**Kick-off: 30 A plug-in feeder unit for our motor control centers**

Plants that run our cabinets want a small plug-in feeder unit with its door. It switches and protects one three-phase circuit (480 V, 60 Hz, 30 A, 8 AWG cable) in one 9 in space. An electrician must take it off the live bus and put it back without lifting it out, and shut the door either way. Plan for 3,000 a year.

The cabinet is fixed (mm, from the unit's left edge, front edge and underside):
- Space 228.6 high; hanger rails for a unit 356 wide.
- Bus: three bare upright round bars, 12.7 diameter, 38 apart; middle bar 86.5 from the left; axes 321 back.
- Shelf above: interlock slot 4 x 24, centred 11 from the left, 60 back.
- Shelf below: upstand at the right front, rear face 39 back, 10 high.
- Door 394 x 227.5; hinge screws 148.5 apart on the left, two quarter-turn receptacles 155 apart on the right.

Requirements:
- No plugging or unplugging while on. No switching on while off the bus or, by accident, with the door open.
- While on, the door holds against a 100 N tug at its free edge with its fasteners undone. A tool may override this.
- Padlocks with 8 mm shackles lock OFF, and lock the unit off the bus.
- Hands put 150 N on the switch handle and 200 N on the pulling grip. The handle must not reach OFF with a contact welded.
- 65 kA available fault current. Hold 30 A in 40 °C air; trip within 2 minutes at 60 A in 25 °C air. Withstand 2,000 V for a minute. UL 845 and UL 489 apply.
- At most 9 kg with door.
- The protective device is our own make, for one source of spares.
- Works cost $400, with little money for tooling.

We have sheet-metal, machining, moulding, winding and paint shops, and the usual suppliers of castings, forgings, extrusions, springs, rubber, plating and electronics.

**Design reasoning**

Positions are in mm from the unit's left edge (x), front edge (y) and underside (z).

**Off a live bus, behind a shut door**

1. *Tilt the breaker and its stabs together.* The jaws' tips reach y 330, some 16 mm past the front of the bars, so they must travel well over 16 mm. Sliding the whole unit 23 mm forward would drive its front plate into the door, whose window edge is 1 mm away. Moving only the jaws would flex three line leads at every use. Instead, breaker and jaws form one module that tilts 9° about a hinge at y 255, z 28. The jaws sit 144 mm above the hinge: 144 x sin 9° = 22.5 mm, plus 0.9 from their rearward reach. The line leads tilt with both ends and flex only as the jaws float.

2. *A pull bar and two links.* The links are 112 mm long and the bar moves 24.6 mm. Withdrawn, its sleeve is still 5.7 mm behind the unit's front edge, so the door shuts. One trigger tooth holds the bar at both ends.

3. *Floating jaws.* Each is a U of copper alloy with a steel spring behind its arms, because hot copper relaxes. It floats 2.5 mm along its bar and 1 mm to each side.

**One handle for a breaker that moves**

4. *The handle stays on the frame.* On the module, a pivot 215 mm ahead of the hinge would drop 215 x sin 9° = 34 mm and leave the door's window. So a cam, rocker, rod and bail carry the motion to the breaker's toggle. At OFF the rod points almost at the hinge: the distance between its eyes is 156.4 mm in both module positions, within 0.1 mm. Tilting does not throw the toggle.

5. *Sized for a welded contact.* Then the toggle's yoke lands on horns of the contact crossbar. A hand of 150 N at 95 mm gives 14.3 N·m at the handle. The rocker's 50 mm arm against the cam pin's 26 mm makes that 27.5 N·m, or about 500 N on the toggle 55 mm from its axis. This acts 71 mm to the side of the bail's bracket and twists it with some 36 N·m. Hence a 4 mm S355 bail on a 10 mm aluminium bracket with a long foot.

**An order of work that hands cannot skip**

6. *Lock slide.* A pin on the handle lifts it into the slot of the shelf above. At ON it stands 9 mm above the top flanges, so the unit cannot be drawn out. Its tab also bars the pull plate's finger. With the module withdrawn, a pin on the pull plate lies over the slide's toe and under a ledge of the frame, and so bars the handle.

7. *Door pawl.* With the door open, a sprung tooth stands over a ledge of the cam. The closing door pushes it back; a yellow tab does so on purpose.

8. *Door hook.* It swings into a catch on the door as the handle rises; a slotted screw defeats it. The tug puts 100 x 387/74 = 520 N on it, since the hook is 74 mm from the hinge pin and the free edge 387. So the operator frame is S355 with a welded gusset.

9. *Padlocks.* A hasp beside the lever shows a 10 mm eye at OFF. When withdrawn, an 8.5 mm hole in the pull arm lines up with a larger one in the fixed divider.

**Breaking the fault in a case 113 wide**

10. *Contacts and arc chamber.* The case is 113 x 150 x 78 mm, with poles at 38. The contacts open 22.5 mm. The line strap doubles back under each blade, so a heavy fault throws the blade open before the trip acts. Fourteen steel plates a pole split the arc between fibre walls. Case, crossbar and stab housings are glass polyester (BMC), which does not melt.

11. *Trip.* A 14 x 2 mm bimetal hairpin carries each pole's current; a magnet round it answers short circuits. Any pole turns one trip bar, which frees all three. Screws set the bimetals through ports in the closed case.

12. *Earth.* Bare top flanges meet the rails, and a 6 mm² bond crosses the hinge.

**Sheet, moulds and dies for 3,000 a year**

13. *Frame and levers: laser-cut, bent steel.* A press tool for a shell 356 mm wide would not pay at this volume and cost. One 2 mm sheet forms back, sides and hanging flanges; windows cut its mass. Most levers are 2.5 mm plate. Bends ask for inside radii near the sheet's thickness, and for holes kept clear of them.

14. *Small repeated metal: stamped.* Arc plates alone number 42 x 3,000 = 126,000 a year. Jaws, straps, magnets and the breaker's toggle links also come from dies.

15. *Insulation: moulded.* BMC is compression moulded, with 0.6° draft on most walls. The shroud is injection-moulded PBT-GF30 and the knob PA6. The barrier and arc walls are cut from sheet on steel-rule dies.

16. *Front plate: die-cast aluminium.* One casting carries the screw bosses, hook pads, stops and ribs that would otherwise be many fitted pieces.

17. *Pivots.* Most rivets and door studs are cold headed; the welded studs, spacer and link studs are turned.

**Bought**

Standard screws, self-clinching nuts, blind and solid rivets, grooved and hardened pins, E-clips, washers, grommets, port plugs, grips, sleeves, wire, ferrules, ring terminals and cable ties.

**Assembly**

1. Weld and paint the saddle and front rail, with the earthing faces masked; fit the retainer.
2. Build the breaker, weld the pole braids, close it, set each pole under current, and plug the ports.
3. Rivet the left link and hinge brackets to the empty pan. Fit grommets, stab base, jaws with their leads, cap, barrier and breaker.
4. Tighten the line lugs, plug their holes, then fit the shroud and bail.
5. Screw the earth bond to the saddle, screw in the module, and connect the bond to the pan.
6. Add operator frame, handle group, rod, pull frame, right link, divider and pawl.
7. Fit the front plate, legend and knob; clamp and tie the load leads.
8. Build the door; test interlocks, earth and insulation.

**Check against the brief**

- *Space and rails:* met. 212 of 228.6 high, 356 wide at the flanges; the raised slide peaks at 224, in its slot. On the left, the front plate stands 4 mm further out, ahead of the frame, and screw heads 2.75 mm, below the flanges.
- *Bus, shelf and door interfaces:* met. The jaws stand 38 apart about x 86.5, with lands at y 319 to 324 for axes at 321. The slide, 2.5 x 21, enters the 4 x 24 slot; the retainer pawl overlaps the upstand by 5.5 mm, 0.7 behind it. Hinge screws are 148.5 apart, door studs 155.
- *Off the bus with the door shut:* met as to the door, missed as to the gap. The gap from jaw to bar is only some 8 mm, which is the price of the short tilt; whether it satisfies the voltage test and UL 845 is to be tested. At 480 V the trade keeps 25.4 mm of air between bare parts. A longer tilt cannot give it, as the breaker's lower front corner already swings down to 2 mm above the shelf. So an insulating shutter must part jaws and bars, and the stab cap's towers, which still reach almost to the bars, must make room for it.
- *Switching and plugging interlocks:* met. The slide bars the pull bar from 3° of the handle. With the module withdrawn or the door open, the handle stops within some 3°; the contacts close only at about 55°. Strength with 150 N on the handle, barred or at its end stops, is to be tested.
- *Door tug:* to be tested. I expect edges of the door flange and saddle lip just to yield, with the door still hooked. Whether the hook can slip as they bend has to be worked out, and the edges stiffened if it can.
- *Padlocks:* met, 10 and 8.5 mm holes for 8 mm shackles.
- *Welded contact:* missed. The handle stops 22° short of OFF, but 150 N may flex it to about 7°. The hook holds from 6° and the slide from 3°, so the margin is too small. Bail and bracket must be stiffened until the handle, worked out anew, stays well above 6°.
- *200 N on the grip:* to be tested. The 16 x 2.5 strip spans 127 mm and sees 190 MPa with stiff corners, 380 with free ones, against 355. So it must become 3 mm thick, which brings the 380 down to 265. The retainer pawl sees some 240 MPa beside its keyed hole, where mild steel may take a slight set; hence it is of S355.
- *65 kA:* missed. I estimate the bimetal at 500 °C of the 538 it bears, uncertain by 100. As 600 would be too hot, it needs more section, which costs trip travel; how much it can gain and still trip has to be worked out.
- *Holding and tripping:* to be tested after calibration; the trip has no ambient compensation. Air 15 K warmer moves the bimetal 15 x 0.04 = 0.6 mm, so it must first be worked out whether one setting serves both needs.
- *2,000 V, UL 845 and UL 489:* to be tested.
- *Mass:* met. I specify 7.9 kg of the 9 allowed: my sum of the pieces is 7.8, and the leads add about 0.1. The changes still to be drawn must fit in the 1.1 left. Weigh the first unit.
- *Own protective device:* met. The breaker's case, contacts and trip are drawn as our own parts.
- *Cable:* met. An 8 AWG conductor, some 3.7 mm across, enters the lugs' 8 mm bore.
- *Cost:* not costed. Laser-cut sheet parts, one casting and rule-cut insulation serve it; a dozen moulds and the press tools, mostly for the breaker, strain the small tooling budget. Will the buyer pay for them?
- *Also tight:* the opening door clears the knob by about 5 mm at OFF, less if a thin padlock lets the handle rise.

**Next**

The model that follows doesn't have the changes of step 1 yet.

1. Work out, draw and test those for the jaw gap, the welded contact, 65 kA and the grip. Work out whether the door hook can slip and whether one trip setting serves both needs.
2. Pull with 200 N and run the other tests above; release waits for them all.
3. Cost the unit against the $400, and get tool quotes for the buyer's answer.

design.py (build123d, millimetres) builds the pieces and their assembly, and ends with product, the parts list, where each made piece names the folder of its shop programs. Its other words: bodies: what moves as one, the first standing still; joins: how the copies of a body hold; joints: a tree, each at 0 in the pose drawn; stops: copies that meet at the end of a range; loops: pins that close a linkage; followers: pushed along until they touch; springs: their two ends; order: each copy with the way it comes from, and how far; show: about six seconds of the product at work; stands: false if it is held, hung or bolted down; mounted: what a wall, door or bench holds; set: formed after fitting; along: threaded on before the wire is fixed; pushed: stays until it is moved on; bends: pressed aside as the other moves; part_of: the larger machine; yearly: how many are made in a year; spec: the ratings, loads, sizes and flows of such a product; tools: tool points with their payload; harnesses: wires and cables with their ends, holds and runs, cut to length. Part 1 of 5:

FILE: design.py
"""Plug-in feeder unit for a motor control center: 9 in high, 30 A, 480 V, with a tilt-out breaker and stab module."""
from math import acos, atan2, cos, degrees, dist, radians, sin, sqrt, tan

from build123d import *


CUT, KEEP = Mode.SUBTRACT, Mode.INTERSECT


# ---------------------------------------------------------------- plane geometry

def turn(p, angle, about=(0, 0)):
    s, c, u, v = sin(radians(angle)), cos(radians(angle)), p[0] - about[0], p[1] - about[1]
    return (about[0] + u * c - v * s, about[1] + u * s + v * c, *p[2:])


def plus(p, q):
    return (p[0] + q[0], p[1] + q[1], *p[2:])


def minus(p, q):
    return (p[0] - q[0], p[1] - q[1], *p[2:])


def mirrored(*half):
    return *[(-p[0], *p[1:]) for p in half[::-1]], *half


def radial(r, angle, about=(0, 0)):
    return plus(turn((r, 0), angle), about)


def heading(p, q):
    return degrees(atan2(q[1] - p[1], q[0] - p[0]))


def elbow(p, first, q, second, side):
    """The pin between two links that start at p and q."""
    d = dist(p, q)
    return radial(first, heading(p, q) + side * degrees(acos((first ** 2 + d ** 2 - second ** 2) / (2 * first * d))), p)


# ---------------------------------------------------------------- sizes

# Stock, fits and moulding
SHEET, LIGHT, LINK, CLIP_T, LEGEND_T = 2, 1.5, 2.5, 0.8, 0.5
PIVOT, PIVOT_HOLE, TAIL, SHOULDER = 6.8, 7, 5, 3        # shoulder rivets and the holes that they run in
STUD, STUD_HOLE, STUD_TAIL, STUD_COLLAR = 7.9, 8, 6, 12  # welded studs
STUD_FLANGE = (20, 2)                                   # of the studs that a hand bends: diameter and thickness
UPSET, UPSET_D = 1.2, 7                                 # the head that staking leaves on a tail
CLEAR = {4: 4.5, 5: 5.5, 6: 6.6}                        # holes for screws
BLIND_HOLE, RIVET_HOLE, SHANK_HOLE, LINK_HOLE = 3.3, 3.1, 6.5, 5.3
SHANK, KEY, SLOT, HEAD_EDGE = 6.2, (6, 4.5), (1.2, 1.8), 1.2  # slotted studs: flatted end; the slot's width and depth
RETAINER_HEAD, DEFEAT_HEAD, DOOR_HEAD = (13.5, 3.5), (14, 4), (14, 5)
CLINCH = {3: (4.2, 6.3, 1.5), 4: (5.4, 7.9, 2), 5: (6.4, 8.7, 2), 6: (8.7, 11, 4)}  # self-clinching nuts: hole, body, height
RIDGES = 0.05                                           # of grooved pins, over their holes: three ridges drawn as one oversize
OVERSIZE = 0.02                                         # of the breaker's plain hardened pins, over their reamed holes
DRAFT, WIRE_BEND = 0.6, 1.5                             # degrees; bend radius in wire diameters

# Frame: x from the left wall, y from the front edge, z from the left foot
WIDTH, BACK, HEIGHT, FLANGE = 356, 267, 212, 20
LEFT_LOW, BACK_LOW, CORNER_TOP = 13, 57, 204
STAB_WINDOW = (31, 142, 150, 198)
BACK_WINDOW = (39, 155, 77, 160, 8)                     # goes on from it, behind the pan
LOCK_NOTCH = (9.5, 44, 71)
BACK_HOLES = [(5.5, 267, 152), (5, 247, 115.5), (5, 267.5, 79), (3.5, 195, 65), (4, 339.5, 62.5), (5, 19, 190)]  # spare: diameter and place
LEFT_HOLES, LEFT_SLOT = [(11, 135, 69), (6, 156, 49)], (3, (121, 27), (121, 35))
LEFT_WINDOWS = [[(28, 132), (94, 132), (94, 176), (46, 176), (28, 160)],  # for lightness, and to reach the linkage
                [(72, 52), (120, 52), (120, 83), (190, 83), (190, 135), (160, 135), (138, 158), (112, 158), (112, 110), (72, 110)],
                [(218, 72), (246, 72), (246, 135), (218, 135)]]
RIGHT_HOLES = [(3.5, 50, 63), (3.5, 200, 63)]
BACK_TOP, FLANGE_MITRE = (26, WIDTH - 27), (5, 19)      # x from and to; what the mitre leaves and takes
LIP, LIP_FRONT, LEFT_FOOT = 11, 30, (23, 8, 14)         # the foot's gusset: width, and z from and to at its tip
GUSSET_HOLE = (2.5, 9.5, 8)                             # clear of the bend
HINGE_STAY = (190, 257, 39)                             # the lip widens to back the left hinge: y of its start and of its shoulder, tip x
FOOT_DEPTH, FOOT_SET, FOOT_JOGGLE, FOOT_LUG = 34, 3.2, (50.5, 41.5), (334.5, 11.5, 37.5)  # the lug's tip x, z from and to
RETAINER, RETAINER_GRIP = (342, 24.5), 11               # x, z
SPLIT_WASHER, WAVE_WASHER = (6.5, 14, 2.5), (6.4, 12, 0.5)  # bore, diameter, and the split washer's free height or the wave washer's strip; both drawn flat
WAVE_GAP = 0.8                                          # a wave washer's working height
RAIL_FRONT, RAIL_TOP, RAIL_REAR, RAIL_EAR = -1, 210, 14.5, 14
RAIL_LOW, RAIL_HOLE = (198.5, 190), (8, 325.5, 7)     # its lower edge, left and right of the divider
DIVIDER, DIVIDER_FLANGE, DIVIDER_LEDGE = 169, 10, 128
DIVIDER_TABS, DIVIDER_HOLES = (182, 173, 202), [(4, 14, 173), (4, 19, 108)]  # z: the front and rear tabs' lower edges, their top
RAIL_RIVETS, RAIL_FACE_RIVET = [(176, 6.5), (183.5, 6.5)], (176, 195)
DIVIDER_SCREW, DIVIDER_PILOT = (174, 179.5), 2.8
PADLOCK = (35, 140)

# Tilt-out module, in the frame's coordinates as it stands when plugged in
MID, PAN_HALF, PAN_FRONT, PAN_TOP, PAN_LOW, PAN_REAR = 98, 66, 245, 208, 18, 257
PAN_SIDE_TOP, PAN_EAR = 194, (7.5, 8)                   # the ears' reach and half height
TILT_AT, TILT, HINGE_GAP = (255, 28), 9, 0.9            # y, z; degrees
LINK_REAR = (255, 183)
BRACKET_SCREW_X, BRACKET_SCREW_Z, BRACKET_Z = 73, (68, 113.5), (59, 123)  # x from MID
BRACKET_SCREWS = [(MID + s * BRACKET_SCREW_X, z) for s in (-1, 1) for z in BRACKET_SCREW_Z]
POLE = 38
POLES = (-POLE, 0, POLE)
SHROUD_SCREWS, SHROUD_SCREW_Z, SHROUD_SEAT = (61, 119), 199.5, 236
SHROUD_FRONT, SHROUD_ROOF, SHROUD_TOP, SHROUD_WALL, SHROUD_RIB = 167, 190, 204, 2, 1.5
SHROUD_RIBS, SHROUD_GUSSETS, GUSSET_FOOT = 5, 11.3, 216  # to each side of a screw; y
SHROUD_BACK, SHROUD_TONGUE = 238.8, 2.3                 # y of the ducts' back wall; how far the partitions enter the breaker
LEAD_SLOT = (-2.4, 5.6, 7.5)                            # in that wall, from a grommet's axis: x from and to, top
BARRIER, BARRIER_Y, BARRIER_WING, BARRIER_BACK = 0.8, (22, 184), 82, (-56.5, 53, 17, 186.5)
BARRIER_FOLD, BARRIER_FLAP, BARRIER_FLARE = ((22, 8), (110, 61)), (24, 40), 30  # the right wing's corner stands off: fold line, tip along and across it, degrees
EARTH_WIRE, EARTH_PRESS = (2, 249.2, 205), 0.6          # diameter, y, z; how far the back plate bends it
EARTH_STUD, EARTH_SCREW, EARTH_CORE = (62, 44), (130, 66), 3.5  # x, z on the pan and inside the saddle's back; the bore of a ring's barrel
RING_TERMINAL, STAR_WASHER = (5.3, 10, 1, 15, 5.5), (5.3, 10, 0.6)  # bore, diameter, thickness; the barrel's reach and diameter
PAN_WINDOW = [(52, 55, 8), (85, 55, 8), (100, 39, 8), (154, 39, 8), (154, 147, 8), (52, 147, 8)]  # behind the breaker

# Stabs, about the middle jaw's foot
STAB_MID, STAB_FACE, STAB_Z = 86.5, 287, 172
BUS, FLOAT, SIDE_FLOAT = 12.7, 2.5, 1                   # upright round bars, taken as 1/2 in; a jaw's play along its bar, and to each side
JAW_T, JAW_HALF, JAW_LENGTH, JAW_GAP = 1.6, 8, 42.5, BUS - 2
JAW_ROOT, JAW_WAIST, JAW_FLARE = 7.8, (31.5, 36), 8     # half width at the root, y of the flat contact land, half width at the tips
JAW_TAB, JAW_TAB_ROOT, JAW_RIVET = (7, 17), -4, (0, 2.5)  # the tab's width and length; z; x, z
JAW_BARREL = (9, 5.5, 1.4)                              # for fine-stranded 8 AWG: length, width of its flats, inside radius; drawn before crimping
BACKUP_HALF, BACKUP_ROOT, BACKUP_TIP = 7, 10.4, (8.4, 39)  # the jaw's steel spring
STAB_HALF, STAB_FLANGE, STAB_CAP = 54, (-15.5, 19.5), 8  # the cap's flange: half width, z from and to, thickness
POCKET_HALF = BACKUP_ROOT + CLIP_T / 2 + SIDE_FLOAT
POCKET = (-POCKET_HALF, POCKET_HALF, -JAW_HALF - 0.12, JAW_HALF + FLOAT + 0.12)  # x and z from and to
TOWER_LENGTH, TOWER_WALL, BUS_SLOT, TOWER_NOTCH = 49, 2.7, 25, (10, 12, 3.5)  # y of the slot's end; the notch's x from and to, and depth
SOCKET, SOCKET_DEPTH, SOCKET_WALL = (-POCKET_HALF - 0.3, POCKET_HALF + 0.3, -11.6, 13.1), 20, 2.4
STAB_FOOT, STAB_WEB, STAB_WALL = PAN_FRONT + SHEET - STAB_FACE, (-8, 10), 3  # the web that joins the ducts: z from and to
STAB_SCREWS, STAB_SCREW_LENGTH = [(-POLE / 2, 1), (POLE / 2, 1)], 32
GROMMET_AT, GROMMET_HOLE, GROMMET_BORE = (2, 3), 10, 7.5  # a line lead passes aslant, and slides as its jaw floats
GROMMETS = [plus(GROMMET_AT, (STAB_MID + x, STAB_Z)) for x in POLES]

# Pull frame (y, z), withdrawn
PULL_LEFT, PULL_RIGHT = MID - PAN_HALF, MID + PAN_HALF
LINK_FRONT, LINK_STUD = (121, 159), 9.8
LINK_LENGTH = dist(LINK_FRONT, turn(LINK_REAR, TILT, TILT_AT))
PULL = LINK_REAR[0] - sqrt(LINK_LENGTH ** 2 - (LINK_REAR[1] - LINK_FRONT[1]) ** 2) - LINK_FRONT[0]
BAR_LOW, BAR_TOP, SLEEVE = 127, 143, 1
BAR_PATH = [(PULL_LEFT + 1.5 * LINK, 62), (PULL_LEFT + 1.5 * LINK, 26), (70, 26), (86, 8), (PULL_RIGHT - LINK / 2, 8)]
BAR_RIVETS = [(41, 135), (55, 135)]
TIE_Y, TIE_Z, TIE_SLEEVE, EAR_TOP = (110, 134), 137.5, 116, 167
GUIDE_PIN, LATCH_STUD, GUIDE_D, GUIDE_SLOT = (78, 150), (70, 172), 6, 6.3
TONGUE_Y, TONGUE_Z, TONGUE_WINDOW = 100, (190.5, 198), (13, 19, 176, 196)
APRON = [(32, 86, 4), (50, 78, 20), (62.5, 81, 6)]      # of the pull plate
PULL_WINDOW = [(48, 145, 4), (66, 145, 4), (66, 137, 3), (84, 137, 4), (91, 146, 4), (91, 161, 4), (48, 161, 4)]
INTERLOCK_PIN, INTERLOCK_LENGTH, INTERLOCK_LASH = (74, 103), 30, 0.5
TRIGGER_X, TRIGGER_AT, TRIGGER_SWING = 35, (100, 157), 9.3
TRIGGER_TOOTH, LATCH_TIP = 4.9, 4                       # height; diameter of the stud where the tooth bears on it
TRIGGER_LASH = 2                                        # the tooth drops in this far before the module is home; the jaws' lands are longer
PADDLE = (38, 153, 169, 96.5)                           # y, z from and to, tip x
TRIGGER_PEG, PULL_PEG = (51, 159), (51, 186)
PEG_D, PEG, HOOK_PEG, PEG_TIP, PEG_NECK_D = 3, 10, 6, 1.3, 2  # spring pegs: diameter and lengths; the neck's place from the tip, and its diameter
PEG_NECK, HOOK_NECK = PEG - PEG_TIP, HOOK_PEG - PEG_TIP

# Operator (y, z), at OFF
HANDLE_AT, HANDLE_OFF, HANDLE_ON, HANDLE_TRIPPED, HANDLE_RESET = (40, 102), 35, 78, 38, -9
LEVER_X, SLIDE_X, ROD_X, ROCKER_X, CAM_X, BAIL_X, PAWL_X = 7, 10, 18.5, 21.5, 24.5, 32.05, 37
HANDLE_CLIP, ROCKER_CLIP, SLIDE_CLIP = CAM_X + LINK + 1, ROCKER_X + LINK + 0.2, SLIDE_X + LINK + 0.3
STUD_FOOT = 2 * SHEET                                   # the four studs are drawn from the frame's inner face
HUB_D, HUB_SEAT, HUB_FLATS = 14, 13.5, 10.5
KNOB_FROM, KNOB_LENGTH, KNOB_HALF, KNOB_SET, KNOB_RIVET, KNOB_GRIP = 78, 35, 13, 7.2, 16, 20
LEVER_EDGE = [(-50, -14), (-KNOB_FROM, -7.5)]           # its lower edge, along the lever
HASP_X, HASP_AT, HASP_SWING, HASP_WASHER = STUD_FOOT + 0.05, (16, 174), 12, (7.4, 12, 0.5)
SHACKLE, SHACKLE_AT = 10, (-20, 76.5)                   # the eye for a padlock of up to 3/8 in, with the hasp drawn out
LOCK_PIN, LOCK_TRAVEL = radial(28, 142), [-3.9, 11.1]
LOCK_WINDOW = [(27, 130, 4), (63, 130, 3), (63, 120, 3), (79, 120, 4), (79, 149, 4), (59, 149, 3), (59, 180, 4), (27, 180, 4)]  # lightens what a trip must lift
SLIDE_STUD = (90, 140)
CAM_PIN, CAM_R, CAM_RELIEF = radial(26, -58), 39, (32.5, -87)  # the relief for the rocker pin: radius, and where it starts
ROCKER_AT = (44, 26)
ROCKER_OFF = heading(ROCKER_AT, plus(CAM_PIN, HANDLE_AT))
ROD_FRONT, ROD_KNEE = radial(38.5, ROCKER_OFF - 6, ROCKER_AT), (92, 35)
ROD_W, ROD_KNEE_W, ROD_EYE, ROD_SET = 13, 16, 9, BAIL_X - 0.2 - LINK - ROD_X  # widths; the flat beside an eye; how far it sets over
PAWL_AT, PAWL_SWING, PAWL_LASH = (8.5, 53), 13, 1       # it frees the cam at 8 degrees; the shut door holds it at 11
PAWL_TOOTH = (7, 93, 100)                               # y of its back, z from and to
PAWL_RIBS = (21.8, 29.7)                                # x
PAWL_LIP = (19, 23, 38, 13)                             # y of its root, z from and to, width
PAWL_TAB = (9, 73, 89, 60.5)                            # y, z from and to, tip x
PAWL_POST, PAWL_PIN = (44.2, 82), 6                     # x, z of its spring; the length of the pin that seats it
FRAME_FRONT, FRAME_LOW, FRAME_TOP, FRAME_WINDOW = 2, 17.5, 204, (24, 57, 124, 166, 10)
FRAME_FLANGES, TONGUE_TIP = (41, 165, 197), 39.5        # z: the lower flange's top, the upper one from and to; x
FRAME_SCREWS = [(20, 188), (88, 188), (72, 27), (66, 120), (17, 66)]
FRAME_FOOT = 80                                         # y of the end of its lower edge, and of the gusset under it
FACE = (-4, 56, 16.5, 206)                              # x, x, z, z
FACE_FRONT, FACE_BACK, FACE_RIM, FACE_RIM_H = -9, -7, 2.2, 1.5
FACE_SLOT = (3.7, 10.7, 35, 169)
FACE_SCREWS, FACE_SINK = [(14, 24.5), (28.4, 24.5), (28.4, 34.5), (20, 185), (44, 185)], 9.2  # countersunk under the legend plate
FACE_PADS = [(7, 55.3, 18, 33), (13, 55.3, 18, 75)]     # they back the door hook, and lead its pull to the screws
HOOK_AT, HOOK_Y, HOOK_OPEN, HOOK_OVER = (37, 51), -3.5, 50, 12  # x, z
HOOK_TAIL, HOOK_TAIL_R, HOOK_EYE, HOOK_POST = radial(22, 211), 4.2, radial(14.5, -7), (51.5, 68)
HOOK_PIN, HOOK_LIFT, HOOK_POST_TOP = 4, radial(10.5, 198), HOOK_Y + LINK  # the pin's short arm lets the hook lie level from TRIPPED on
DEFEAT_GRIP = HOOK_Y - FACE_FRONT + 0.05
ROCKER_NOSE = (21, HOOK_AT[1] + turn(HOOK_LIFT, -HOOK_OPEN)[1] - HOOK_PIN - RIDGES)

# Breaker, lying on its back: X across, Y from load to line end, Z to the front
CASE_HALF, CASE_ENDS, CASE_DEPTH, CASE_SPLIT, CASE_WALL = 56.5, (15, 165), 78, 64, 3
MOUNT_SCREWS = [(s * POLE / 2, y) for y in (29, 156) for s in (-1, 1)]
COVER_SCREWS = [(s * POLE / 2, 123) for s in (-1, 1)]
SCREW_SEAT, LUG_Y, LUG_HOLE, LUG_BAY = 69, (26.5, 156), 11, 12.5
GROOVES, GROOVE_HALF, GROOVE_DEPTH = (-POLE / 2, POLE / 2), 1.5, 3  # they lengthen the creepage path over the line end
NICKS, NICK = [x + s * (LUG_BAY - 1.4) for x in POLES for s in (-1, 1)], 2  # in the cover's edge, beside each line lug
SCALLOPS, SCALLOP_D = [(s * CASE_HALF, y) for y in LUG_Y for s in (-1, 1)], 7
PLUG_SQUEEZE, PLUG_WALL, PLUG_BEAD = 0.1, 1.2, 0.4      # of the plugs over the line lugs' screws
ESCUTCHEON, TOGGLE_SLOT = (20.5, 50, 102), (7.5, 55.8, 96.2)  # half width, y from and to
TOGGLE_GRIP, TOGGLE_REACH = (7.1, 5.05), 60             # half sizes at its foot
BUTTON, BUTTON_D = (29.3, 40.5), 6.5
LOAD_SLOT, TIE_POST = 4.5, (4, 15.5, 21)                # half width of a load lead's slot; the post behind its left edge: width, y from and to
SHROUD_LOW, SHROUD_LEFT, SHROUD_RIGHT = CASE_ENDS[1] + 0.3, MID - CASE_HALF + 0.5, MID + CASE_HALF - 0.5

# Its rooms, as wide as they are at the split
CHAMBER, END_WALL, WELL_END = (35.4, 147.1), 2.2, 110.8
PARTITIONS = [(-22, -17), (17, 22)]
WELLS = [(-53, PARTITIONS[0][0]), (PARTITIONS[0][1], PARTITIONS[1][0]), (PARTITIONS[1][1], 53)]
CHUTE_HALF, CHUTE_Y, THROAT, BLADE_SLOT = 11.75, (115, 142.75), 9.6, 2.9
ARC_GROOVE, ARC_WALL_Y, ARC_WALL_T = (14, 113.4, 117.4), 114.15, 2.5  # the arc wall's grooves: half width over both, y from and to
CORED_Y, CORED_HALF = (128, 149), 3.7                   # the hollows between the arc chambers
LUG_BAYS = [(CASE_ENDS[0] - 4, CHAMBER[0] - END_WALL), (CHAMBER[1] + END_WALL, CASE_ENDS[1] + 4)]
LOAD_GATE, LINE_VENT = (CHAMBER[0] - END_WALL, CHAMBER[0]), (CHAMBER[1] - 2, CHAMBER[1] + END_WALL + 2)
GATE_HALF, LUG_HOLLOWS = 10, [(CASE_ENDS[0] + 4, 31.6), (LUG_BAYS[1][0], CASE_ENDS[1] - 4)]  # under the lugs' decks: y from and to
CASE_LIP, LIP_PLAY, LIP_FROM = (1.7, 2), 0.15, 70       # the base's lip stands in a rebate of the cover: width and height; y from which it rims each pole
WALL_RIBS, WALL_RIB = (76, 95), (9, 4)                  # inside the outer walls: y; depth and thickness

# Its current path
LUG_FLOOR, LUG_DECK, LUG, LUG_H, LUG_BORE, WIRE_Z = 24, 4, (14, 12), 22, 8, 11
WIRE_CLAMPED, WIRE_THREAD_END, WIRE_SCREW = 10, 8.5, 12  # z of the screw's tip on 8 AWG, and of the thread's end; its length
LUG_KEY, LIMITER, CONICAL_WASHER = (4.5, 9), (4.4, 7, 9.5, 1), (4.3, 9, 1)  # the ribs beside a lug: half length and height; bore, body, head and its height
STRAP_T, STRAP_W, STRAP_BEND, STRAP_RISER = 2.5, 10, 2, 143.5
STRAP_SEAT, STRAP_SCREW_Z, STRAP_WASHER = 33.9, 7.5, (3.2, 7, 0.6)  # y of the pad that the load strap's foot is screwed to, with 0.4 N m
LOOP_HALF, LOOP_Y = 8.5, (106, 111, 131.5)              # the line strap's reverse loop: y of its end, and of its tongue's root and tip
CONTACT, CONTACT_Y = (5, 6, 2), 122
BLADE_T, BLADE_TOP, BLADE_LOW, BLADE_TAIL, BLADE_PIN = 3, -5, -12.5, -2, (10, -8)
BLADE_SPRING, BLOW_OPEN = (30.5, -7.5), 20              # the floor of the spring's notch; degrees that a fault throws the blade
BIMETAL, BIMETAL_LEAN, BIMETAL_Z = (14, 2, 61.5), 6, 4  # width, thickness and the long leg's length; degrees that this leans back
BIMETAL_KINK = (1.5 * BIMETAL[1], 4.5)                  # where it starts to lean, from the bend's centre
LAP, JOGGLE = (16.5, 22), (0.8, 4.5)                    # z from and to, on the load strap; the step and run below it
BIMETAL_BEND = (STRAP_SEAT + JOGGLE[0] + STRAP_T + 2 * BIMETAL[1], BIMETAL_Z + 2 * BIMETAL[1])  # y, z of its centre
FENCE = (7.5, 9.5, 44.5, 14)                            # between braid and bimetal: x from and to, y of its end, top
MAGNET_T, MAGNET_Z, MAGNET_HALF, MAGNET_BACK, POLE_HALF = 1.2, (42.5, 56.5), 8, 37.3, 13
ARC_PLATES, ARC_T, ARC_FIRST, ARC_PITCH, ARC_Y = 14, 1, 8, 2.4, 118
ARC_PLATE, ARC_TABS, ARC_TAB = (10, 18), (-5.4, 1.8), 2  # half width and length; y from the cheek's middle and width of one side's tabs
FIBRE, FIBRE_HOLE, BAFFLE_Y, BAFFLE_HOLE, BAFFLE_PITCH = 1, 2.1, 140.5, 4.5, 6.2
BAFFLE_VENTS, CHUTE_SILL = (44, 5), 6.8                 # z of the lowest row, and rows; z of the edges that straddle the line strap
CHUTE_MID = (ARC_WALL_Y + ARC_WALL_T + BAFFLE_Y) / 2
CHUTE_TOP = CASE_DEPTH - CASE_WALL - 0.2

# Its switching mechanism (y, z)
PIN, PIN_HOLE, BOSS_R, AXLE, SPACER = 3, 3.1, 4, 32, (3.2, 6, 13)  # the spacer's bore, diameter and length
YOKE_AT, YOKE_X, YOKE_PIVOT, YOKE_BOSS, YOKE_HEAD = (78, 36), 12.4, 5, 6, 7  # the pivot's diameter; the radius round it; half width at the tang
TANG, TANG_ARMS = (8, 6, 57), (32.3, 37.3)              # width, thickness and top; z from and to
YOKE_OFF, YOKE_TRIPPED, YOKE_BARRED, YOKE_RESET = 16, -2, 6, 2.8  # degrees from mid-swing; RESET from OFF
SPRING_PIN, RESET_PIN, MAIN_SPRING_X, SPRING_NECK = (0.5, 29.5), radial(25, 53), 8.4, 1.4
CROSSBAR_AT, CROSSBAR_D, CROSSBAR_PIN, OPEN, WIPE = (62, 17), 10, (22, 4.8), 22.5, 1.5
CARRIER_HALF, CARRIER_TOP, CHEEKS = 2.7, 8.5, (1.65, 5)
CHEEK_HEEL = 2                                          # y at which the cheeks begin: the blade's tail stands free for the braid's weld
CUP_Y, CUP_D, CUP_Z, SPRING_SEAT = 29.5, 9.2, (-3, 11.5), 9.5
CUP_ROUND = 2                                           # of a cup's top edge, which swings past the cradle's boss
BLOCKER, BLOCKER_TOP, HEEL_SOLE = (10.6, 15.7, -3, 3), 14, (-2, 4)  # the crossbar's horns: x and y from and to; the yoke's sole on them: y from and to
HEEL = [turn(minus(plus((y, BLOCKER_TOP), CROSSBAR_AT), YOKE_AT), -YOKE_BARRED) for y in HEEL_SOLE]
UPPER_LINK, LOWER_LINK, LINK_W, UPPER_LINK_X, LOWER_LINK_X = 24, 11, 7, 1.95, 3.65
LEAN, PAST_CENTRE = 8, 1                                # degrees, with the contacts shut: of the upper links, and at the knee
LOWER_PIN, SHUT_PIN = (plus(turn(CROSSBAR_PIN, a), CROSSBAR_AT) for a in (OPEN, -WIPE))
KNEE_SHUT = radial(LOWER_LINK, 90 + LEAN - PAST_CENTRE, SHUT_PIN)
CRADLE_AT, CRADLE_PIN, CRADLE_TRIP, OVERTRAVEL = (96, 38), radial(UPPER_LINK, 90 + LEAN, KNEE_SHUT), 22, 1.7
LINK_STOP = plus(turn(((LINK_W + PIN + OVERSIZE) / 2, 13), LEAN), KNEE_SHUT)
CRADLE_TAIL = 35                                        # the slope of the edge that lands on the cradle's stop
CRADLE_STOP = plus(turn((7.5, -(PIN + OVERSIZE) / 2), CRADLE_TAIL), CRADLE_AT)
BLADE_STOP, BLADE_FACE = CROSSBAR_AT[1] + (ARC_WALL_Y + ARC_WALL_T - CROSSBAR_AT[0]) * tan(radians(OPEN)), CASE_WALL + STRAP_T + 2 * CONTACT[2] - CROSSBAR_AT[1]
MECHANISM_X, MECHANISM_WEB = 14.1, (108, 43, 51)        # the web's y, and z from and to
PEDESTAL, MECHANISM_FOOT, MECHANISM_DECK = (5.6, 22), (7, 82, 104.5), 5  # inner x and top; inner x, y from and to
MECHANISM_SCREWS = [(s * 10.4, y) for y in (86, 92.5) for s in (-1, 1)]
SKIRT, TOGGLE_FOOT = (10, 8.5, 38.2), 34.5              # of the toggle: half sizes and radius
MASK_T, MASK_Y, MASK_LASH = 0.6, (-31, 26.2), 2.3


def knee_at(trip):
    """Where the knee lies with the contacts open and the cradle so many degrees up."""
    return elbow(turn(CRADLE_PIN, -trip, CRADLE_AT), UPPER_LINK, LOWER_PIN, LOWER_LINK, -1)


def link_swing(knee, trip=0):
    return heading(turn(CRADLE_PIN, -trip, CRADLE_AT), knee) - heading(CRADLE_PIN, knee_at(0)) + trip


KNEE_OPEN, THROW, TRIP_THROW = knee_at(0), link_swing(KNEE_SHUT), link_swing(knee_at(CRADLE_TRIP), CRADLE_TRIP)

# Its trip (y, z): the catch holds the latch, and the latch the cradle, at a sixth of the load
NOSE_R, NOSE_WAY, NOSE_SKIRT, BITE = 37, 172, (29.5, 198), 1  # from the cradle's axle; the skirt's inner radius and end
LATCH_AT, LATCH_SWING, LATCH_HEAD, LATCH_THROAT, LATCH_BACK = (53, 36), 8, 2, 4, 60.8
TRIP_AT, TRIP_D, TRIP_HALF, TRIP_SWING = (46, CASE_SPLIT), 5, 2.6, 12
CATCH_REACH, CATCH_HALF, CATCH_BITE = 8, 3, 0.6         # it lets go after 0.5 at an adjusting screw; the full swing clears the latch's chin by 1
CATCH_TIP = radial(CATCH_REACH, -TRIP_SWING)            # on the trip bar; at rest it is level with the axis
LATCH_CHIN, POLE_FACE = TRIP_AT[1] + MAGNET_T / 2 - CATCH_BITE, TRIP_AT[0] - MAGNET_T / 2
ARMATURE_HALF, ARMATURE_BOSS = 12.5, (13.8, -5)         # the boss's half width and foot
TRIP_LUG = (0.3, 9.3)                                   # what a bimetal pushes: y of its face and z of its top, from the trip bar's axis
ADJUSTER, ADJUSTER_LENGTH, ADJUSTER_PROUD = (2.5, 57), 6, 3.8  # x from the pole, and the place along the bimetal's long leg; how far its tip stands out
ADJUSTER_THREAD, PORT, PORT_AT = (4, 0.7), 3.2, (ADJUSTER[0], 68.6)  # the ports for a key: diameter; x, z in the cover
BUTTON_Y, BUTTON_LEG, BUTTON_PAD, BUTTON_POCKET = BUTTON[1] - TRIP_AT[0], 7, 0.8, 1  # the leg that the button pushes; the trip spring's seats
BUTTON_ARM, BUTTON_STEM = (2.5, 3), (13.7, 17, 21)      # half width and thickness; y from and to, and length
LATCH_SEAT, LATCH_LEG = (0, 50, 21), 30.4               # where a spring stands in the base; z of the leg that it lifts
TRIP_REST, TRIP_LEG = (-48.5, 10), 2                    # x and length of the leg that rests against the cover; the legs' half height
BUTTON_STROKE = turn((BUTTON_LEG, TRIP_LEG), TRIP_SWING)[1] - TRIP_LEG

# Wiring; lengths are free lengths, between terminals and ties
AMPS = 30
LINE_WIRE, LOAD_WIRE = "AWG8 flex 600 V black", "AWG8 600 V black"
BRAID_WIRE, BOND_WIRE = "10 mm2 flex PTFE 600 V white", "6 mm2 flex green-yellow"
CORE_Z = WIRE_CLAMPED - 1                               # of a conductor under a lug's screw
LINE_LENGTH, LINE_ARCH = 76, [(-4, 224, 183), (-1, 212, 177.5)]  # in the shroud's duct, x from the pole's middle
BRAID_LENGTH, BRAID_WAY = 73, [(10, 53, 10.5), (12.5, 43, 20), (12.5, 39, 35), (12.3, 38.5, 54)]  # beside the magnet, from the pole's middle
BRAID_TAIL, BRAID_SPLAY, BRAID_RISE = (-1, -8), 35, 12  # the weld's y, z on the blade; degrees off the crossbar's axis, and up from the floor
BRAID_TIP, BRAID_DROP = (38.5, 66), 50                  # the weld's y, z on the bimetal's edge; degrees toward the floor
LOAD_LENGTH, LOAD_RISE = 38, 30                         # from lug to tie; degrees that the lead leaves its lug toward the front
LOAD_TIE, LOAD_TIE_SLOPE = (-1.7, 17.5, 70), 75         # beside the cover's post, from the pole's middle; degrees
LOAD_LOOPS = [(210, (66, 160, 6), (98, 144, 5), (130, 100, 5), (150, 95, 5), (166, 124, 5), (184, 173, 6)),  # beyond the tie: length, and the way in the frame
              (111, (104, 154, 5), (129, 141, 3), (152, 137, 4), (168, 135, 11), (181, 134, 22)),
              (119, (133, 150, 13), (133, 130, 17), (146, 116, 16), (159, 127, 16), (173, 160, 16))]
BOND_LENGTH, BOND_SAG = 62, [(96, 252, 38), (115, 261, 39)]  # in the frame

# Bail: it swings about the toggle's own axis
BAIL_AT, BAIL_REACH = (PAN_FRONT - BARRIER - YOKE_AT[1], YOKE_AT[0]), 53
BAIL_T, BAIL_BRACKET_T = 4, 10                          # the toggle's force twists both, with 36 N m if a contact has welded
BAIL_PIVOT, BAIL_TAIL, BAIL_HEAD, BAIL_BOSS = 14, 10, (24, 2.6), 15  # the rivet's holes, its head, and the radius of the faces round it
BAIL_SCREWS, BAIL_EDGE = [(253.2, 83), (253.2, 150)], 7  # and the metal round them
BAIL_DOWEL = (253.2, 41)                                # takes the rod's thrust close to the hinge
BAIL_PIN = radial(38, -104)
BAIL_END, BAIL_Z, BAIL_FORK, BAIL_LUG = 112, (-17, 27), (MID - 15, -7, 5), (3.5, -5.1)  # the fork's root x, z from and to; the lug's half width and z
BAIL_WIRE, BAIL_WIRE_X, BAIL_WIRE_HOLE, BAIL_CLIPS = (1.6, 5.25), 42, 3.5, (49, 70.5)
ROD_REAR = turn(plus(turn(BAIL_PIN, YOKE_OFF), BAIL_AT), TILT, TILT_AT)

# Coil springs: outer diameter and wire
TRIGGER_COIL, PAWL_COIL, HOOK_COIL = (5, 0.7), (4.5, 0.4), (4, 0.4)
MAIN_COIL, CONTACT_COIL, LATCH_COIL, TRIP_COIL = (7.8, 1.3), (5, 0.7), (4, 0.4), (4, 0.35)
MAIN_COILS, LOOP_REACH = 13, 0.7                        # close wound, with 4 N of initial tension; a full German loop (DIN 2097) stands this part of the diameter beyond the coils
MAIN_FREE = (MAIN_COILS + 1) * MAIN_COIL[1] + 2 * LOOP_REACH * MAIN_COIL[0]  # 29.1 over the loops: each pulls 81 N at the snap, 68 at ON and 16 at TRIPPED

# Door: x from the hinge edge, y from its face, z from its lower edge
DOOR_W, DOOR_H, DOOR_D = 394, 227.5, 15
DOOR_WINDOW, WINDOW_R, WINDOW_SUNK, DOOR_GAP = (22, 72.5, 30, 210), 3, 1.5, 1
DOOR_STUDS = [(384, 30), (384, 185)]
NAMEPLATE_SCREWS, NAMEPLATE_PILOT = [(206, 78), (355, 78)], 2.4
DOOR_SHUT = ((FACE[0] + FACE[1] - DOOR_WINDOW[0] - DOOR_WINDOW[1]) / 2, FACE_FRONT - FACE_RIM_H - DOOR_GAP - WINDOW_SUNK - LIGHT,
             (FACE[2] + FACE[3] - DOOR_WINDOW[2] - DOOR_WINDOW[3]) / 2)  # in the frame's coordinates: the window's edge stands clear before the face plate's rim
DOOR_CATCH, DOOR_CATCH_FOOT = (FACE[1] + 3, HOOK_AT[1]), 12  # x, z in the frame's coordinates, with the door shut
DOOR_CATCH_Z, DOOR_CATCH_PLAY, DOOR_CATCH_FINGER = (-22.5, 5, 17), 2, 12  # from the hook's axis: the finger's tip, the slot's end, the top
DOOR_GROOVE, CROSS_PIN = (5, -2.3, -3.05), (2.5, -18)    # diameter, then along the stud
HINGE_AT, HINGE_Z, HINGE_PIN, HINGE_SPAN = (7, 11), (35, 183.5), 4, 28.4  # so far forward that the window swings clear of the knob at OFF
HINGE_NOTCH = 9.5                                       # what is left of the flange where a leaf swings
HINGE_GROOVE = (3.2, -HINGE_SPAN - 0.2, -HINGE_SPAN - 0.85)
LEAF_H, LEAF_LENGTH, LEAF_SET, LEAF_SCREW, LEAF_OPEN, LEAF_FOLD = 25, 35, 3, 29.5, 90, 100
DOOR_STANDS, DOOR_YAW, DOOR_LEAN = (-214, 238.5), 25.5, 27.7


# ---------------------------------------------------------------- sketches and features

def outline(*points, origin=(0, 0)):
    """A polygon; a third number rounds that corner."""
    points = [minus(p, origin) for p in points]
    if sum(p[0] * q[1] - p[1] * q[0] for p, q in zip(points, points[1:] + points[:1])) < 0:
        points.reverse()
    with BuildSketch() as s:
        Polygon(*[p[:2] for p in points], align=None)
        for p in points:
            if len(p) > 2:
                fillet(s.vertices().sort_by_distance((p[0], p[1], 0))[0], p[2])
    return s.sketch


def rect(u0, u1, v0, v1, r=0):
    return outline(*[(u, v, r) if r else (u, v) for u, v in ((u0, v0), (u1, v0), (u1, v1), (u0, v1))])


def grown(box, by):
    u0, u1, v0, v1 = box
    return u0 - by, u1 + by, v0 - by, v1 + by


def discs(d, *centres):
    with BuildSketch() as s:
        with Locations(*(centres or [(0, 0)])):
            Circle(d / 2)
    return s.sketch


def holes(sized):
    """Each is (diameter, u, v)."""
    with BuildSketch() as s:
        for d, *centre in sized:
            add(discs(d, tuple(centre)))
    return s.sketch


def slot(width, p, q):
    with BuildSketch() as s:
        with Locations(((p[0] + q[0]) / 2, (p[1] + q[1]) / 2)):
            SlotCenterToCenter(dist(p, q), width, rotation=heading(p, q))
    return s.sketch


def arm(p, rp, q, rq):
    """A lever between two round ends."""
    way, spread = heading(p, q), degrees(acos((rp - rq) / dist(p, q)))
    with BuildSketch() as s:
        with BuildLine():
            a = ThreePointArc(radial(rp, way + spread, p), radial(rp, way + 180, p), radial(rp, way - spread, p))
            b = ThreePointArc(radial(rq, way - spread, q), radial(rq, way, q), radial(rq, way + spread, q))
            Line(a @ 1, b @ 0)
            Line(b @ 1, a @ 0)
        make_face()
    return s.sketch


def bent(t, *path, r=None):
    """The section of a sheet along its middle line, bent with an inside radius of r (one thickness)."""
    r, left, right = r or t, [], []
    ways = [heading(p, q) for p, q in zip(path, path[1:])]
    for p, a, b in zip(path, ways[:1] + ways, ways + ways[-1:]):
        bend = (b - a + 180) % 360 - 180
        for side, points in ((1, left), (-1, right)):
            corner = radial(t / 2 / cos(radians(bend / 2)), a + bend / 2 + 90 * side, p)
            points.append((*corner, r if bend * side > 0 else r + t) if abs(bend) > 0.01 else corner)
    return outline(*left, *right[::-1])


def flats(d, across):
    return discs(d) & rect(-d, d, -across / 2, across / 2)


def square(d, across):
    """Four flats on a round."""
    return discs(d) & rect(*grown((0, 0, 0, 0), across / 2))


def hexagon(across):
    return outline(*[radial(across / sqrt(3), 60 * k) for k in range(6)])


def across(axis, at):
    """Sketches across x are in (y, z), across y in (x, z), across z in (x, y)."""
    return {"x": Plane.YZ.offset(at), "y": Plane.XZ.offset(-at), "z": Plane.XY.offset(at)}[axis]


def slab(axis, a, b, sketch, mode=Mode.ADD):
    """Extrudes a sketch from a to b along an axis."""
    extrude(across(axis, min(a, b)) * sketch, abs(b - a), dir=tuple(int(axis == k) for k in "xyz"), mode=mode)


def drafted(axis, a, b, u0, u1, v0, v1, mode=Mode.ADD, draft=DRAFT, r=0):
    """A moulded block or pocket that has these sizes and corners of radius r at a, and narrows toward b."""
    pull = Plane(across(axis, a).origin, z_dir=tuple((axis == k) * (b - a) for k in "xyz"))
    block = Solid.extrude((across(axis, a) * rect(u0, u1, v0, v1, r)).face(), pull.z_dir * abs(b - a))
    add(block.draft(block.faces().filter_by(pull, reverse=True), pull, draft), mode=mode)


def cones(axis, a, b, d, centres, mode=Mode.ADD, draft=DRAFT):
    """Moulded bosses or cored holes, d across at a, that narrow toward b."""
    feet = [Plane(across(axis, a).from_local_coords(c), z_dir=tuple((axis == k) * (b - a) for k in "xyz")) for c in centres]
    add([Solid.make_cone(d / 2, d / 2 - abs(b - a) * tan(radians(draft)), abs(b - a), foot) for foot in feet], mode=mode)


def row(*xs):
    """A pattern of moulded features along x."""
    return Locations(*[(x, 0, 0) for x in xs])


def spun(*profile):
    """Revolves a profile of (radius, z) about z."""
    revolve(Plane.XZ * outline(*profile), Axis.Z)


def stepped(start, *steps, bore=0):
    """A turned piece along z: each step is (diameter, where it ends)."""
    profile, z = [(bore / 2, start)], start
    for d, end in steps:
        profile += [(d / 2, z), (d / 2, end)]
        z = end
    spun(*profile, (bore / 2, z))


def wire(d, *points):
    with BuildLine() as path:
        FilletPolyline(*points, radius=WIRE_BEND * d)
    sweep(Plane(points[0], z_dir=Vector(points[1]) - Vector(points[0])) * discs(d), path.wire())

# ---------------------------------------------------------------- frame

def make_saddle():
    """Back and both sides in one sheet. The top flanges run on the cabinet's rails and earth the unit."""
    t, h = SHEET, SHEET / 2
    rear, free, lip, (start, shoulder, tip) = BACK + t, BACK - 2 * t, LEFT_LOW + 3 * t, HINGE_STAY
    (toe, sole, heel), foot, (lug_x, lug_low, lug_top) = LEFT_FOOT, WIDTH - h - FOOT_SET, FOOT_LUG
    with BuildPart() as p:
        slab("z", BACK_LOW, CORNER_TOP, bent(t, (h, 0), (h, BACK + h), (WIDTH - h, BACK + h), (WIDTH - h, 0)))
        slab("y", BACK, rear, rect(*BACK_TOP, CORNER_TOP, HEIGHT))
        for wall, s in ((0, 1), (WIDTH, -1)):
            edge = wall + s * FLANGE
            slab("x", wall, wall + s * t, rect(0, free, CORNER_TOP, CORNER_TOP + t))
            slab("y", 0, BACK, bent(t, (wall + s * h, CORNER_TOP + t), (wall + s * h, HEIGHT - h), (edge, HEIGHT - h)))
            slab("z", HEIGHT - t, HEIGHT, outline((wall + s * FLANGE_MITRE[0], BACK), (edge, BACK), (edge, BACK - FLANGE_MITRE[1])), CUT)
        slab("z", HEIGHT - t, HEIGHT, rect(LOCK_NOTCH[0], FLANGE, *LOCK_NOTCH[1:]), CUT)
        # the left wall is deeper, with a stiffening lip and a foot
        slab("x", 0, t, outline((2 * t, 0), (14, 0), (LIP_FRONT - 3, lip), (free, lip), (free, BACK_LOW), (0, BACK_LOW),
                                (0, heel + t), (3 * t, heel + t), (3 * t, heel), (2 * t, heel)))
        slab("y", LIP_FRONT, free, bent(t, (h, lip), (h, LEFT_LOW + h), (LIP, LEFT_LOW + h)))
        slab("z", LEFT_LOW, LEFT_LOW + t, outline((LIP, start), (PULL_LEFT, shoulder - 6), (PULL_LEFT, shoulder, 2), (tip, shoulder, 1), (tip, BACK, 5), (LIP, BACK, 2)))
        slab("z", 0, heel, bent(t, (h, 5), (h, h), (toe, h)))
        slab("y", 0, t, outline((2 * t, 0), (toe, 0), (toe, sole)) + holes([GUSSET_HOLE]), CUT)
        # the right foot is set in, and carries the retainer's lug
        slab("y", 0, FOOT_DEPTH - 3 * t, bent(t, (WIDTH - h, BACK_LOW), (WIDTH - h, FOOT_JOGGLE[0]), (foot, FOOT_JOGGLE[1]), (foot, lug_low)))
        slab("z", lug_low, lug_top, bent(t, (foot, FOOT_DEPTH - 3 * t), (foot, FOOT_DEPTH - h), (lug_x, FOOT_DEPTH - h)))
        slab("y", FOOT_DEPTH - t, FOOT_DEPTH, discs(SHANK_HOLE, RETAINER), CUT)
        slab("y", BACK, rear, rect(*STAB_WINDOW, 1) + holes(BACK_HOLES) + discs(CLEAR[4], DIVIDER_SCREW) + discs(CLINCH[6][0], *BRACKET_SCREWS[2:]), CUT)
        slab("y", BACK, rear, discs(CLINCH[5][0], EARTH_SCREW) + discs(CLEAR[6], *BRACKET_SCREWS[:2]) + rect(*BACK_WINDOW), CUT)
        slab("x", 0, t, discs(CLEAR[5], *FRAME_SCREWS) + holes(LEFT_HOLES) + slot(*LEFT_SLOT) + discs(UPSET_D + 2, HASP_AT), CUT)
        for window in LEFT_WINDOWS:
            slab("x", 0, t, outline(*[(*corner, 8) for corner in window]), CUT)
        slab("x", WIDTH - t, WIDTH, holes(RIGHT_HOLES), CUT)
    return p.part


def make_front_rail():
    """An angle that runs in under the saddle's flanges; its ears are welded to the walls."""
    t, h = LIGHT, LIGHT / 2
    y, top, end, (shallow, deep) = RAIL_FRONT + h, RAIL_TOP - 2 * t, SHEET + 2 * t, RAIL_LOW
    with BuildPart() as p:
        slab("z", deep, top, bent(t, (SHEET + h, RAIL_EAR), (SHEET + h, y), (WIDTH - SHEET - h, y), (WIDTH - SHEET - h, RAIL_EAR)))
        slab("y", RAIL_FRONT, RAIL_EAR, rect(0, DIVIDER - 1, deep, shallow), CUT)
        slab("x", end, WIDTH - end, bent(t, (y, top - t), (y, RAIL_TOP - h), (RAIL_REAR, RAIL_TOP - h)))
        slab("z", RAIL_TOP - t, RAIL_TOP, discs(BLIND_HOLE, *RAIL_RIVETS) + holes([RAIL_HOLE]), CUT)
        slab("y", RAIL_FRONT, RAIL_FRONT + t, discs(BLIND_HOLE, RAIL_FACE_RIVET), CUT)
    return p.part


def make_divider():
    """Guides the pull frame's right arm; a padlock through both keeps the module withdrawn."""
    t, h, root = LIGHT, LIGHT / 2, 4  # root: what a bend takes of the web
    x, top, front, ledge, flange = DIVIDER + h, RAIL_TOP - t, RAIL_FRONT + t, DIVIDER_LEDGE, DIVIDER + DIVIDER_FLANGE
    (front_low, rear_low, tabs), (near, far), tab = DIVIDER_TABS, (50, 118), DIVIDER + 13
    web = [(front + root, top - root), (BACK - root, top - root), (BACK - root, rear_low), (258, rear_low), (169, 149), (124, ledge + root),
           (34, ledge + root, 2), (31, 97, 6), (front + root, 101, 2)]
    with BuildPart() as p:
        slab("x", DIVIDER, DIVIDER + t, outline(*web))
        slab("y", front + 2, BACK - root, bent(t, (x, top - root), (x, top - h), (flange, top - h)))
        slab("z", top - t, top, outline((flange, front + 2), (flange + 10, front + 2), (flange + 10, 11), (flange, RAIL_REAR)))
        slab("z", front_low, tabs, bent(t, (x, front + root), (x, front + h), (tab, front + h)))
        slab("y", front, front + t, outline((DIVIDER + root, front_low), (tab, front_low), (tab, front_low + 9)), CUT)
        slab("z", rear_low, tabs, bent(t, (x, BACK - root), (x, BACK - h), (flange, BACK - h)))
        # a ledge with an eye for a cable tie
        slab("y", near, far, bent(t, (x, ledge + root), (x, ledge + h), (DIVIDER + root, ledge + h)))
        slab("z", ledge, ledge + t, outline((root, near), (15, near, 8), (15, 84, 8), (root, far), origin=(-DIVIDER, 0)))
        slab("z", ledge, ledge + t, rect(DIVIDER + 6, DIVIDER + 12, 62, 78, 2), CUT)
        slab("x", DIVIDER, DIVIDER + t, slot(GUIDE_SLOT, GUIDE_PIN, plus(GUIDE_PIN, (PULL + TRIGGER_LASH, 0))) + discs(12, plus(PADLOCK, (0, 1))) + holes(DIVIDER_HOLES), CUT)
        slab("z", top - t, top, discs(BLIND_HOLE, *RAIL_RIVETS), CUT)
        slab("y", front, front + t, discs(BLIND_HOLE, RAIL_FACE_RIVET), CUT)
        slab("y", BACK - t, BACK, discs(DIVIDER_PILOT, DIVIDER_SCREW), CUT)
    return p.part


def make_right_hinge_bracket():
    """About the module's middle plane."""
    t, h, (y, z), (low, top) = SHEET, SHEET / 2, TILT_AT, BRACKET_Z
    x, root, rim = PAN_HALF - t - HINGE_GAP - h, BACK - 3 * t, 6
    with BuildPart() as p:
        slab("z", low, top, bent(t, (x, root), (x, BACK - h), (BRACKET_SCREW_X + 7, BACK - h)))
        slab("x", x - h, x + h, outline((root - 3.4, top), (root, top), (root, z - rim, 5), (y - rim, z - rim, 5), (y - rim, low + 5, 5), (root - 3.4, low + 17, 5)) - discs(TAIL, TILT_AT))
        slab("y", BACK - t, BACK, discs(CLEAR[6], *[(BRACKET_SCREW_X, at) for at in BRACKET_SCREW_Z]), CUT)
    return p.part


def make_left_hinge_bracket():
    """Its toe stands against the left wall's lip, which takes the rod's thrust. The bail's bracket covers its foot, so it is screwed from behind"""
    (y, z), x, edge = TILT_AT, SHEET + HINGE_GAP - PAN_HALF, -BRACKET_SCREW_X - CLINCH[6][0]
    with BuildPart() as p:
        mirror(make_right_hinge_bracket(), Plane.YZ)
        slab("x", x, x + SHEET, outline((y - 6, z), (y - 6, LEFT_LOW - 1, 3), (HINGE_STAY[1], LEFT_LOW - 1, 0.5), (HINGE_STAY[1], PAN_LOW - 1, 2), (y + 6, z - 6, 3), (y + 6, z)) - discs(TAIL, TILT_AT))
        slab("y", BACK - SHEET, BACK, rect(edge, -BRACKET_SCREW_X, *BRACKET_Z))
        slab("y", BACK - SHEET, BACK, discs(CLINCH[6][0], *[(-BRACKET_SCREW_X, at) for at in BRACKET_SCREW_Z]), CUT)
    return p.part


def slotted_head(d, high):
    spun((0, 0), (d / 2, 0), (d / 2, high, HEAD_EDGE), (0, high))
    slab("z", high - SLOT[1], high, rect(-d, d, -SLOT[0] / 2, SLOT[0] / 2), CUT)


def keyed_screw(head, grip):
    """A slotted stud whose flatted end is staked into a lever."""
    slotted_head(*head)
    stepped(0, (SHANK, -grip))
    slab("z", -grip - LINK, -grip, flats(*KEY))
    stepped(-grip - LINK, (7.5, -grip - LINK - UPSET))


def make_retainer_screw():
    with BuildPart() as p:
        keyed_screw(RETAINER_HEAD, RETAINER_GRIP)
    return p.part


def make_retainer_pawl():
    """Turned down, it drops behind the cabinet's shelf."""
    with BuildPart() as p:
        slab("z", 0, LINK, arm((0, 0), 6, (0, -16), 4) - flats(*KEY))
    return p.part


def make_retainer_spacer():
    with BuildPart() as p:
        stepped(0, (11, RETAINER_GRIP - SHEET - SPLIT_WASHER[2] - WAVE_GAP), bore=SHANK_HOLE)
    return p.part


# ---------------------------------------------------------------- tilt-out module

def make_pan():
    t, h = SHEET, SHEET / 2
    left, right, y, (reach, half) = MID - PAN_HALF, MID + PAN_HALF, PAN_FRONT + h, PAN_EAR
    with BuildPart() as p:
        slab("z", PAN_LOW, PAN_SIDE_TOP, bent(t, (left + h, PAN_REAR), (left + h, y), (right - h, y), (right - h, PAN_REAR)))
        slab("y", PAN_FRONT, PAN_FRONT + t, rect(left + 5, right - 5, PAN_SIDE_TOP, PAN_SIDE_TOP + t))
        slab("x", left, right - 4, bent(t, (y, PAN_SIDE_TOP + t), (y, PAN_TOP - h), (PAN_REAR, PAN_TOP - h)))
        for x in (left, right - t):
            for y0, z in (TILT_AT, LINK_REAR):
                slab("x", x, x + t, outline((PAN_REAR, z - half), (y0 + reach, z - half, 5), (y0 + reach, z + half, 5), (PAN_REAR, z + half)))
            slab("x", x, x + t, discs(PIVOT_HOLE, TILT_AT) + discs(TAIL, LINK_REAR), CUT)
        for d, centres in ((CLINCH[5][0], [(x, SHROUD_SCREW_Z) for x in SHROUD_SCREWS]), (CLINCH[4][0], [plus(c, (MID, 0)) for c in MOUNT_SCREWS]),
                           (CLEAR[4], [plus(c, (STAB_MID, STAB_Z)) for c in STAB_SCREWS]), (5, [EARTH_STUD])):
            slab("y", PAN_FRONT, PAN_FRONT + t, discs(d, *centres), CUT)
        y0, z0 = BAIL_SCREWS[1]
        slab("x", left, left + t, rect(PAN_REAR - 3, y0 + BAIL_EDGE, TILT_AT[1], z0 + BAIL_EDGE, 3))
        slab("x", left, left + t, discs(CLINCH[4][0], *BAIL_SCREWS) + discs(TAIL + 0.1, BAIL_DOWEL) + discs(PIVOT_HOLE, TILT_AT), CUT)
        slab("y", PAN_FRONT, PAN_FRONT + t, discs(GROMMET_HOLE, *GROMMETS) + outline(*PAN_WINDOW), CUT)
    return p.part


def earth_wire_path():
    d, y, z = EARTH_WIRE
    left, right, knee, tip = MID - PAN_HALF - 3, MID + PAN_HALF - 1, BACK - 2 * d, BACK - d / 2 + EARTH_PRESS
    return (left, tip, z - 12), (left, knee, z), (left, y, z), (right, y, z), (right, knee, z), (right, tip, z - 12)


def make_earth_wire():
    """Welded at its middle only, so that its legs meet the back plate lightly as the module comes upright. The earth bond carries a fault."""
    with BuildPart() as p:
        wire(EARTH_WIRE[0], *earth_wire_path())
    return p.part


def over_roof(drop):
    """All that lies over the shroud's roof, which curves down toward the front."""
    z = SHROUD_ROOF - drop
    return outline((SHROUD_FRONT - 11, z - 3), (SHROUD_FRONT + 22, z, 150 - drop), (PAN_FRONT + 5, z), (PAN_FRONT + 5, z + 2), (SHROUD_FRONT - 11, z + 2))


def shroud_ducts():
    """A duct for each phase. Behind its back wall are closed pockets for the lead and for a stab screw's head, and room for the barrier."""
    left, right, half = SHROUD_LEFT + SHROUD_WALL, SHROUD_RIGHT - SHROUD_WALL, SHROUD_RIB / 2
    roof, back, rear, pocket = SHROUD_ROOF - SHROUD_WALL, SHROUD_BACK + SHROUD_RIB, PAN_FRONT + 2, GROMMET_HOLE / 2 + 1.5
    ducts = (left, MID - POLE / 2 - half), (MID - POLE / 2 + half, MID + POLE / 2 - half), (MID + POLE / 2 + half, right)
    with BuildPart() as p:
        for a, b in ducts:
            drafted("z", SHROUD_LOW, SHROUD_ROOF - 1, a, b, SHROUD_FRONT - 2, SHROUD_BACK)
        slab("x", SHROUD_LEFT, SHROUD_RIGHT, over_roof(SHROUD_WALL), CUT)
        fillet(p.edges().filter_by_position(Axis.Z, SHROUD_ROOF - 6, SHROUD_ROOF).filter_by(Axis.X, reverse=True), 0.6)
        for (a, b), (x, z) in zip(ducts, GROMMETS):
            drafted("z", SHROUD_LOW, z + LEAD_SLOT[2], x + LEAD_SLOT[0], x + LEAD_SLOT[1], SHROUD_BACK - 1, back + 1)
            drafted("z", SHROUD_LOW, roof, a, x + pocket, back, rear)
            drafted("z", SHROUD_LOW, roof, x + pocket + SHROUD_RIB, b, back, rear)
        drafted("z", SHROUD_LOW, roof - 1, MID + BARRIER_BACK[0] - 0.8, right - 0.4, PAN_FRONT - BARRIER - 0.3, rear)
    return p.part
